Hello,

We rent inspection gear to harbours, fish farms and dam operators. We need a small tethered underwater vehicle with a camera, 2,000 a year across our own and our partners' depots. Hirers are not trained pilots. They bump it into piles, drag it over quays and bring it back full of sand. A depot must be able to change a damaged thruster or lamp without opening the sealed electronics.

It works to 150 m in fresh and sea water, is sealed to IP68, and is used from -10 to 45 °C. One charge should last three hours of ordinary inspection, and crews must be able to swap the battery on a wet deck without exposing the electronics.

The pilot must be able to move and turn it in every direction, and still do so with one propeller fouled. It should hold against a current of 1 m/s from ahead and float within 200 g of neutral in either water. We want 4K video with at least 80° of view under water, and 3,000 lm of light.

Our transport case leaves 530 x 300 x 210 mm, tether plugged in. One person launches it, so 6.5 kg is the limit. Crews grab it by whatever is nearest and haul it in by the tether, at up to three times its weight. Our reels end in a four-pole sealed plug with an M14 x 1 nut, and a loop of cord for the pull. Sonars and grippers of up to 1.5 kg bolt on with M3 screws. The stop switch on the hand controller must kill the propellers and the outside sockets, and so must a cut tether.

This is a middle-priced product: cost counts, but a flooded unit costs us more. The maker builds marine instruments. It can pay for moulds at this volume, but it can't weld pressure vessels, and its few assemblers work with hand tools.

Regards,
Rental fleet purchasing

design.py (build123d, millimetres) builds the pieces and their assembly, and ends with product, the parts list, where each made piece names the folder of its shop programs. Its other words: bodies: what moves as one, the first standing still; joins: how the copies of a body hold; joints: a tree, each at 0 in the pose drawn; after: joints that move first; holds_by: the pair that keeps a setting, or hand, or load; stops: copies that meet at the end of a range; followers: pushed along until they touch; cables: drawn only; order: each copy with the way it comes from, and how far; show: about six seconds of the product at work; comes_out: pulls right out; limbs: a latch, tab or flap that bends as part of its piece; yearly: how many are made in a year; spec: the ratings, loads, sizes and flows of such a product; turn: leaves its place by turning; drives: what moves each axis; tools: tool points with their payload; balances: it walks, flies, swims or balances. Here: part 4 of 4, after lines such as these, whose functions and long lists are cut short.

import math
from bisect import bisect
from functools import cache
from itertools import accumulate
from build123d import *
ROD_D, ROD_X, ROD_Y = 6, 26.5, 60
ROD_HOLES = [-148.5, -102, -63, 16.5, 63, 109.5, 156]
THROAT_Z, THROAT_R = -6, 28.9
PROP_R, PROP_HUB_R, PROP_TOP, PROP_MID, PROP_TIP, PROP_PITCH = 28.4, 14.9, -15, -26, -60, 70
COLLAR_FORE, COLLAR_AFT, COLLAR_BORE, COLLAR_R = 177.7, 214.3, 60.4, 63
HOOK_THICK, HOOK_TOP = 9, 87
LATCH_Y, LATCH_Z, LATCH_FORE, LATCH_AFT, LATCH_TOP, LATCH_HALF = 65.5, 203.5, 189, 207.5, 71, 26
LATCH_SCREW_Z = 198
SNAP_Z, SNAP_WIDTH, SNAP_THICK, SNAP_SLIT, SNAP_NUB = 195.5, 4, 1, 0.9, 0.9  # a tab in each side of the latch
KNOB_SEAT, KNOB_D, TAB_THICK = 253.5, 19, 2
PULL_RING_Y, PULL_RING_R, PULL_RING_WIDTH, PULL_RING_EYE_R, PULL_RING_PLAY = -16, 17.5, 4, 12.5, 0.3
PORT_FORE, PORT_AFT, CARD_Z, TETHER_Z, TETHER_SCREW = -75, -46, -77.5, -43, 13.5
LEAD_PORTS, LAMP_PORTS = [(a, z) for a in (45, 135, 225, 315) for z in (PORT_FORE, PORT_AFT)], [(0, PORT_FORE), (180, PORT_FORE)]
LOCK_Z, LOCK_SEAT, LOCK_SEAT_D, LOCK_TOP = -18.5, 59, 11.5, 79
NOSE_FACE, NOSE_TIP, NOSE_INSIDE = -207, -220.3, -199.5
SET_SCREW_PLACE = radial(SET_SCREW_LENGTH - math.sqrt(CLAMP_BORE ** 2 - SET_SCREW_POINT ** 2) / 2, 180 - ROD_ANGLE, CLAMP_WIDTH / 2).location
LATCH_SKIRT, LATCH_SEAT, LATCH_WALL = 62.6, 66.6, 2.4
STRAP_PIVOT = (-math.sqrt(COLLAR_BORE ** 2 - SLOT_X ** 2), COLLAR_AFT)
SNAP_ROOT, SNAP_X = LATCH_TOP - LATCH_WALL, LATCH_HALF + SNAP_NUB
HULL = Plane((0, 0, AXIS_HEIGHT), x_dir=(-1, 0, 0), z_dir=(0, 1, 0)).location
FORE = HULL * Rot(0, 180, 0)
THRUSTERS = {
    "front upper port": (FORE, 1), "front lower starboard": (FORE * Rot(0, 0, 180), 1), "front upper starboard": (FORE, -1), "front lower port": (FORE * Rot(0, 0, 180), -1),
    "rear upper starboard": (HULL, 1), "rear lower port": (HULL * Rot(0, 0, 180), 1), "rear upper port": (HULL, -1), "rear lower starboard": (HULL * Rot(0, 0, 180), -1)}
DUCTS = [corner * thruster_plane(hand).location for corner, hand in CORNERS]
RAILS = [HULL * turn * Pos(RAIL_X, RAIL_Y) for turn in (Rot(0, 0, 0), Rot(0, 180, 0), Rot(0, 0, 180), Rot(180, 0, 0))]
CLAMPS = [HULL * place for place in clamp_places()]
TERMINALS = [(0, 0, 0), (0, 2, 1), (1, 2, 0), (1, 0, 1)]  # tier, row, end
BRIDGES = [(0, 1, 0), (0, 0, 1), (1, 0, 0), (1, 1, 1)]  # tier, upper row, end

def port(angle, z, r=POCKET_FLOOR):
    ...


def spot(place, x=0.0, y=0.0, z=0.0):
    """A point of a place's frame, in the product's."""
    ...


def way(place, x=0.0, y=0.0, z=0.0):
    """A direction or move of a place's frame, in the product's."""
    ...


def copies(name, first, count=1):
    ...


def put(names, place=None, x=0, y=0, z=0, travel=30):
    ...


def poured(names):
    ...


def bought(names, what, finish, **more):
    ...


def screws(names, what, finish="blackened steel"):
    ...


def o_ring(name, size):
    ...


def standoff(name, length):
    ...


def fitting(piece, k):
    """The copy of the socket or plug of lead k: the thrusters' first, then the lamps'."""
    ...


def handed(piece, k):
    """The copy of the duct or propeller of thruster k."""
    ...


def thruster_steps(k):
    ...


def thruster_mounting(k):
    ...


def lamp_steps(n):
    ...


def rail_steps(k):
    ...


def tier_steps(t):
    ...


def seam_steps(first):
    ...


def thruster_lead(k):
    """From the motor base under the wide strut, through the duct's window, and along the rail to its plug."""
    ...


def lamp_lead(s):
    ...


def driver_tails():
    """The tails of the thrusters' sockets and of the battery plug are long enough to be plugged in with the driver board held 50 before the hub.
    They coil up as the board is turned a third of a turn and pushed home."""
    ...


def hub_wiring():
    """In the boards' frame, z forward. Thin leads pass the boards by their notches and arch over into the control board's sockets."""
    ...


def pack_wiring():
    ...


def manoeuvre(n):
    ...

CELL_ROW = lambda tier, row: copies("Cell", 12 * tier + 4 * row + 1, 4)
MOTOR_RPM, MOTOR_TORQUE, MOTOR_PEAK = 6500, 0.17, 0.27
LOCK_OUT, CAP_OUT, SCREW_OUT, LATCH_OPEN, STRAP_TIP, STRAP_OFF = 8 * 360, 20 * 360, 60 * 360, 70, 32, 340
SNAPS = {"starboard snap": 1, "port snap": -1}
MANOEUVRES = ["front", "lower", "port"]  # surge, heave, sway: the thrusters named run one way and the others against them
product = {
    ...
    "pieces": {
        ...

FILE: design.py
        # All machine screws but the latch's go in with thread-locker, which also keeps the sea out of their threads.
        # The rod, rail, float and sensor cap screws bring theirs as a dry nylon patch: the liquid cracks PC-ABS, and is kept off it.
        **screws(["Motor screw", "Propeller screw", "Socket screw", "Camera screw", "Sensor cap screw"], "ISO4762 M2x6"),
        **screws(["Stack screw", "Latch screw"], "ISO7380 M3x6"), **screws("Rod screw", "ISO7380 M3x8"), **screws("Guide screw", "ISO7380 M3x8", "stainless steel"),
        **screws(["Rail screw", "Bezel screw", "Clamp screw"], "ISO7380 M3x10"), **screws("Rod set screw", "ISO4026 M3x8"),
        **screws("Seam screw", "ISO10642 M2.5x6"), **screws("Float screw", "ISO10642 M3x18", "stainless steel"),
        **screws(["Duct screw", "Lamp screw"], "TAPPING 2.9x9.5"), **bought("Float insert", "INSERT M3x3", "brass", material="brass"), **bought("Latch insert", "INSERT M3x4", "brass", material="brass"),
        **screws("Shaft retainer", "DIN6799 2.3", "stainless steel"),
        **bought("Latch pin", "slotted spring pin ISO 8752 2 x 8", "stainless steel", material="stainless spring steel 301", grams=0.13),
        **screws("Tie rod", "ROD M3x148", "stainless steel"), **screws("Tie rod nut", "ISO10511 M3", "stainless steel"),
        **standoff("Hub standoff", 15), **standoff("Board standoff", 20), **standoff("Cap standoff", 25), **standoff("Pack standoff", 12),
        **o_ring("Hull O-ring", "111x2.5"), **o_ring("Window O-ring", "40x2"), **o_ring("Fitting O-ring", "9.5x1.5"), **o_ring("Socket O-ring", "13.5x1.5"), **o_ring("Sensor O-ring", "11.5x1.5"),
        **o_ring("Card port O-ring", "19.5x1.5"), **o_ring("Card cap O-ring", "20.5x1.5"), **o_ring("Plug flange O-ring", "16x1.5"), **o_ring("Plug O-ring", "13.5x1.5"),
        **o_ring("Receptacle O-ring", "24x1.5"), **o_ring("Lamp O-ring", "17x1.5"), **o_ring("Vent O-ring", "9.5x1.5"), **o_ring("Valve O-ring", "10x1.5"),
    },
    "bodies": {
        "frame": ["Hub-1"],
        **{f"{name} propeller": [handed("propeller", k), *(f"{piece}-{k + 1}" for piece in ("Motor rotor", "Rotor bell", "Motor shaft", "Shaft retainer")), *copies("Propeller screw", 3 * k + 1, 3),
                                 *copies("Thrust washer", 2 * k + 1, 2)]
           for k, name in enumerate(THRUSTERS)},
        "battery": [c for name, first, count in (
            ("Battery cap", 1, 1), ("Battery tube", 1, 1), ("Battery dome", 1, 1), ("Guide strip", 1, 1), ("Guide screw", 1, 2), ("Battery receptacle", 1, 1), ("Receptacle O-ring", 1, 1), ("Cap standoff", 1, 3),
            ("Battery protection board", 1, 1), ("Pack standoff", 1, 3), ("Tie rod", 1, 3), ("Tie rod nut", 1, 3), ("Cell holder", 1, 4), ("Cell", 1, 24), ("Terminal strip", 1, 4), ("Bridge strip", 1, 4),
            ("Hull O-ring", 3, 4), ("Seam screw", 1, 8), ("Cell ring", 1, 24), ("Relief valve", 1, 1), ("Valve O-ring", 1, 1), ("Pull ring", 1, 1)) for c in copies(name, first, count)],
        "strap": ["Battery strap-1", *copies("Latch pin", 1, 2)],
        "latch": ["Battery latch-1"],
        "latch screw": ["Latch screw-1"],
        "card cap": ["Card cap-1"],
        "starboard lock": ["Battery lock screw-1"],
        "port lock": ["Battery lock screw-2"],
    },
    "joins": [
        *([f"{a}-{n}", f"{b}-{n}", how] for n in range(1, 9) for a, b, how in (("Motor stator", "Motor base", "glue"), ("Motor potting", "Motor base", "glue"), ("Motor shaft", "Rotor bell", "press"), ("Motor rotor", "Rotor bell", "glue"))),
        *([f"Motor bush-{k + 1}", f"Motor base-{k // 2 + 1}", "press"] for k in range(16)),
        *([f"{piece}-{k + 1}", f"Rail-{k // 2 + 1}", how] for k in range(8) for piece, how in (("Cable clip", "snap"), ("Rail nut", "glue"))),
        *([f"Float insert-{k + 1}", f"Outer float shell-{k // 3 + 1}", "press"] for k in range(12)), ["Latch insert-1", "Rear bracket-1", "press"],  # pressed in hot, so that the plastic fills their knurl
        *([f"Lamp {piece}-{n}", f"Lamp body-{n}", "glue"] for n in (1, 2) for piece in ("LED", "potting")),
        *([f"Plug potting-{k + 1}", fitting("plug", k), "glue"] for k in range(len(LEAD_PORTS + LAMP_PORTS))),
        ["Card reader-1", "Card port-1", "glue"], ["Driver thermal pad-1", "Hub-1", "glue"],
        *([f"Latch pin-{n}", "Battery strap-1", "press"] for n in (1, 2)), *([f"Battery skid-{n}", f"Rod-{n + 2}", "press"] for n in (1, 2)),
        *([f"Terminal strip-{k + 1}", c, "weld"] for k, (tier, row, end) in enumerate(TERMINALS) for c in CELL_ROW(tier, row)),
        *([f"Bridge strip-{k + 1}", c, "weld"] for k, (tier, row, end) in enumerate(BRIDGES) for c in CELL_ROW(tier, row) + CELL_ROW(tier, row + 1)),
    ],
    # The threads of the card cap and the latch screw let go after 6.5 and 8 turns; the rest of their ranges is the lift that takes them clear
    "joints": [
        *({"name": name, "type": "hinge", "on": "frame", "moves": f"{name} propeller", "at": spot(DUCTS[k], z=PROP_MID), "axis": way(DUCTS[k], z=1)} for k, name in enumerate(THRUSTERS)),
        *({"name": name, "type": "screw", "on": "frame", "moves": name, "at": spot(port(a, LOCK_Z)), "axis": way(port(a, 0), z=1), "pitch": 1, "range": [0, LOCK_OUT], "comes_out": True}
          for name, a in (("starboard lock", 0), ("port lock", 180))),
        {"name": "card cap", "type": "screw", "on": "frame", "moves": "card cap", "at": spot(port(90, CARD_Z)), "axis": [0, 0, 1], "pitch": 1, "range": [0, CAP_OUT], "comes_out": True},
        {"name": "latch screw", "type": "screw", "on": "frame", "moves": "latch screw", "at": spot(port(90, LATCH_SCREW_Z, LATCH_SEAT)), "axis": [0, 0, 1], "pitch": 0.5, "range": [0, SCREW_OUT], "comes_out": True},
        {"name": "strap", "type": "turn-slide", "on": "frame", "moves": "strap", "at": spot(HULL, 0, *STRAP_PIVOT), "axis": way(HULL, z=1), "about": way(HULL, x=1),
         "range": {"turn": [0, STRAP_TIP], "slide": [0, STRAP_OFF]}, "comes_out": True, "after": {"latch screw": SCREW_OUT, "latch": LATCH_OPEN, "strap.turn": STRAP_TIP},
         "holds_by": ["Battery latch-1", "Rear bracket-1"]},
        {"name": "latch", "type": "hinge", "on": "strap", "moves": "latch", "at": spot(HULL, 0, LATCH_Y, LATCH_Z), "axis": way(HULL, x=1), "range": [0, LATCH_OPEN], "after": {"latch screw": SCREW_OUT},
         "holds_by": ["Battery latch-1", "Battery strap-1"]},
        {"name": "battery", "type": "slide", "on": "frame", "moves": "battery", "at": spot(HULL), "axis": way(HULL, z=1), "range": [0, 245], "comes_out": True,
         "after": {"starboard lock": LOCK_OUT, "port lock": LOCK_OUT, "latch screw": SCREW_OUT, "latch": LATCH_OPEN, "strap.turn": STRAP_TIP, "strap.slide": STRAP_OFF}},
    ],
    "limbs": [{"name": name, "of": "Battery latch-1", "box": [[min(s * (LATCH_HALF - 1.5), s * (SNAP_X + 1)), LATCH_SKIRT - 2, SNAP_Z - SNAP_WIDTH / 2 - 0.3],
                                                             [max(s * (LATCH_HALF - 1.5), s * (SNAP_X + 1)), SNAP_ROOT - 0.1, SNAP_Z + SNAP_WIDTH / 2 + 0.3]],
               "at": spot(HULL, s * (LATCH_HALF - SNAP_THICK / 2), SNAP_ROOT, SNAP_Z), "axis": way(HULL, z=-s), "range": [0, 8]} for name, s in SNAPS.items()],
    "followers": [{"joint": name, "between": [name, "Battery strap-1"], "toward": -1} for name in SNAPS],
    "stops": [{"joint": "battery", "at": 0, "between": ["Battery cap-1", "Hub-1"]}],
    "drives": [{"joint": name, "by": [f"Motor stator-{k + 1}", f"Motor rotor-{k + 1}"], "rated": MOTOR_TORQUE, "peak": MOTOR_PEAK, "speed": 6 * MOTOR_RPM} for k, name in enumerate(THRUSTERS)],
    "balances": True,
    "tools": [{"on": "Rod-3", "at": spot(HULL, 0, -ROD_Y, ROD_HOLES[1]), "payload_kg": 1.5}],
    # Electrics
    #   Pack: 6s4p 18650, 21.6 V (25.2 V full), 14 Ah. The protection board watches each row and a thermistor at the middle cells, opens the minus line and has a 60 A fuse in the plus line.
    #   The vehicle or a charger wakes it when plugged in. It reports current and cell temperature over the connector's signal contact.
    #   21.6 V, 60 A: pack, XT60 plug, protection board, coaxial connector, two 10 AWG wires, XT60 plug at the centre of the driver board.
    #   The processor shares out the 40 A that the cells give, allows 60 A for seconds, and throttles back from 50 C in the pack, so that the board's cut-off at 60 C is not reached.
    #   Thrusters 1 to 8: a sensorless controller and six 60 V MOSFETs each on the driver board, 7 A rated and 10 A at most. No brake, no encoder.
    #   Each has a keyed plug on the board, 16 AWG tails to a sealed socket in the hub, and a plug with a water-cooled, PUR-jacketed lead of 3 x 0.5 mm2. The board's heat goes through its rim into the hub.
    #   The controllers get their I2C addresses before they are fitted, and are reversed over that bus.
    #   21.6 V, 3 A: from a fuse on the driver board by the power harness to the control board, for the 5 V converter and, through a 60 V load switch, the accessory socket and two 0.9 A lamp drivers.
    #   Each lamp has a keyed 2 A plug on the board, 24 AWG tails to a sealed two-pole socket in the hub, and a plug with a PUR-jacketed lead.
    #   The water cools lamps, motors and hull: until the depth sensor is under water, the processor holds the lamps at a tenth.
    #   5 V, 1.5 A: camera and tether modem. 3.3 V, 0.2 A: processor, gyro, compass and, by its lead, the depth sensor. The card's lead goes to the camera.
    #   Stop: the hand controller's own cell drives 10 mA through its stop switch and two cores of the tether into an optocoupler, which enables the 5 V converter.
    #   Open, cut, shorted or wet, the cores bring no current: the converter stops, 10k on each controller lifts the signal harness's DRVOFF line to 3 V and shuts all eight bridges,
    #   and the load switch opens, so that lamps, gripper and their wet sockets are dead.
    "cables": [*(thruster_lead(k) for k in range(8)), lamp_lead(1), lamp_lead(-1), *driver_tails(), *hub_wiring(), *pack_wiring()],
    # The leads are no steps here. A thruster's or lamp's gets its plug once it is through the duct or the holder, and is plugged in last.
    # The hull is tested by vacuum at the vent before that is shut, and the capsule at the valve's port
    # The two tiers are built by the pack's maker, and come ready welded
    "order": [
        {"group": "nose", "steps": [put("Camera housing-1"), *(put(names, HULL, z=-1) for names in ("Window O-ring-1", "Camera window-1", "Window gasket-1", "Bezel-1", copies("Bezel screw", 1, 4)))]},
        {"group": "camera", "steps": [put("Camera plate-1"), put("Camera-1", HULL, z=-1), put(copies("Camera screw", 1, 4), HULL, z=1)]},
        {"group": "card port", "steps": [put("Card port-1"), put("Card reader-1", HULL, y=1), put("Card cap O-ring-1", HULL, y=1)]},
        *(step for k in range(8) for step in thruster_steps(k)), lamp_steps(1), lamp_steps(2), *(step for k in range(4) for step in rail_steps(k)), tier_steps(0), tier_steps(1),
        {"group": "pack", "steps": [put("@tier 1"), put("@tier 2", HULL, z=1)]},
        *({"group": f"plug {k + 1}", "steps": [put(fitting("plug", k)), poured([f"Plug potting-{k + 1}"])]} for k in range(len(LEAD_PORTS + LAMP_PORTS))),
        {"group": "front end", "steps": [put("Front bracket-1"), *(put(names, FORE, z=-1, travel=70) for names in ("@lamp 1", "@lamp 2", copies("Lamp holder", 1, 2), copies("Lamp screw", 1, 4))),
                                         *(step for k in range(4) for step in thruster_mounting(k))]},
        {"group": "rear end", "steps": [put("Rear bracket-1"), put("Latch insert-1", HULL, y=1), *(step for k in range(4, 8) for step in thruster_mounting(k))]},
        {"group": "dome", "steps": [put("Battery dome-1"), put("Hull O-ring-5", HULL, z=-1), put("Hull O-ring-6", HULL, z=-1)]},

        {"group": "battery", "steps": [
            put("Battery cap-1"), put("Receptacle O-ring-1", HULL, z=-1), put("Battery receptacle-1", HULL, z=-1),
            *(put(names, HULL, z=1) for names in ("Hull O-ring-3", "Hull O-ring-4", copies("Cap standoff", 1, 3), "Battery protection board-1", copies("Pack standoff", 1, 3), copies("Tie rod", 1, 3))),
            *(put(names, HULL, z=1, travel=180) for names in ("@pack", copies("Tie rod nut", 1, 3), "Battery tube-1", "@dome")), *seam_steps(1), *seam_steps(5),
            put("Guide strip-1", HULL, y=-1), put(copies("Guide screw", 1, 2), HULL, y=-1), *(put(names, HULL, z=1) for names in ("Valve O-ring-1", "Pull ring-1", "Relief valve-1"))]},
        put("Hub-1"),
        *(put(names, HULL, z=1) for names in ("Plug flange O-ring-1", "Battery plug-1", "Plug O-ring-1", "Plug O-ring-2")),
        *(put(name, port(a, z), z=1) for k, (a, z) in enumerate(LEAD_PORTS + LAMP_PORTS) for name in (f"Fitting O-ring-{k + 1}", fitting("socket", k))),
        *(put(names, HULL, y=1) for names in (["Card port O-ring-1", "Socket O-ring-1"], "@card port", "Tether socket-1", copies("Socket screw", 1, 2), "Card cap-1")),
        *(put(names, HULL, y=-1) for names in (["Sensor O-ring-1", "Socket O-ring-2"], "Depth sensor-1", "Accessory socket-1", "Sensor cap-1", "Sensor cap screw-1")),
        *(put(names, HULL, z=-1) for names in ("Hull O-ring-1", "Hull O-ring-2", copies("Hub standoff", 1, 4), "Driver thermal pad-1", "Motor driver board-1", copies("Board standoff", 1, 4), "Control board-1",
                                               copies("Board standoff", 5, 4), "@camera", copies("Stack screw", 1, 4))),
        put("@nose", HULL, z=-1, travel=130), *seam_steps(9), put("Vent O-ring-1", HULL, z=1), put("Vent plug-1", HULL, z=1),
        *(put(f"{piece}-{k + 1}", place, **move) for k, place in enumerate(CLAMPS) for piece, move in (("Rod clamp", {"y": 1}), ("Rod", {"z": 1, "travel": 380}), ("Clamp screw", {"y": 1}))),
        put(copies("Battery skid", 1, 2), HULL, y=1),
        put("@front end", HULL, z=-1, travel=90), put(copies("Rod screw", 1, 4), HULL, z=-1, travel=60),
        *(put(f"@rail {n}", HULL, z=1, travel=20) for n in range(1, 5)),
        put("@rear end", HULL, z=1, travel=60), put(copies("Rod screw", 5, 4), HULL, z=1, travel=50),
        *(put(copies("Rail screw", 2 * k + 1, 2), place, x=1) for k, place in enumerate(RAILS)),
        *(put(f"Rod set screw-{k + 1}", place * SET_SCREW_PLACE, z=1) for k, place in enumerate(CLAMPS)),
        *(put(f"@plug {k + 1}", port(a, z), z=1, travel=10) for k, (a, z) in enumerate(LEAD_PORTS + LAMP_PORTS)),
        put("@battery", HULL, z=1, travel=260), put("Battery lock screw-1", HULL, x=1), put("Battery lock screw-2", HULL, x=-1),
        {**put("Battery strap-1", HULL, z=1, travel=60), "turn": {"at": spot(HULL, 0, *STRAP_PIVOT), "axis": way(HULL, x=1), "angle": STRAP_TIP}},
        put("Battery latch-1", HULL, y=1), put("Latch pin-1", HULL, x=1, travel=12), put("Latch pin-2", HULL, x=-1, travel=12), put("Latch screw-1", HULL, y=1), put("Tether plug-1", HULL, y=1),
    ],
    "show": [{"light": True, "seconds": 0.5}, *(manoeuvre(n) for n in range(len(MANOEUVRES)))],
    "spec": {"size": [267, 489, None], "grams": 5700, "volts": 21.6, "watts": 1200, "run_hours": 3, "ip": 68, "depth_m": 150, "celsius": [-10, 45], "loads": [
        {"on": "Rear bracket-1", "newtons": 170, "way": way(HULL, z=1), "at": spot(HULL, 0, 77, COLLAR_FORE + HOOK_THICK / 2)},  # hauled in by the tether, at three times its weight
        {"on": "Rail-1", "newtons": 100, "way": [0, 0, 1], "at": spot(RAILS[0], z=90)},  # carried by a rail
        {"on": "Right duct-1", "newtons": 38, "way": way(DUCTS[0], z=1), "at": spot(DUCTS[0], z=THROAT_Z)},
        *({"on": "Pull ring-1", "newtons": 100, "way": pull, "at": spot(HULL, 0, PULL_RING_Y - PULL_RING_R + PULL_RING_WIDTH / 2, KNOB_SEAT + TAB_THICK / 2)} for pull in ([0, 0, -1], way(HULL, z=1))),
        {"on": "Camera housing-1", "newtons": 180, "way": way(HULL, z=-1), "at": spot(HULL, z=NOSE_INSIDE)}]},  # the air inside, 50 degrees warmer in the sun than when the vent was shut
}
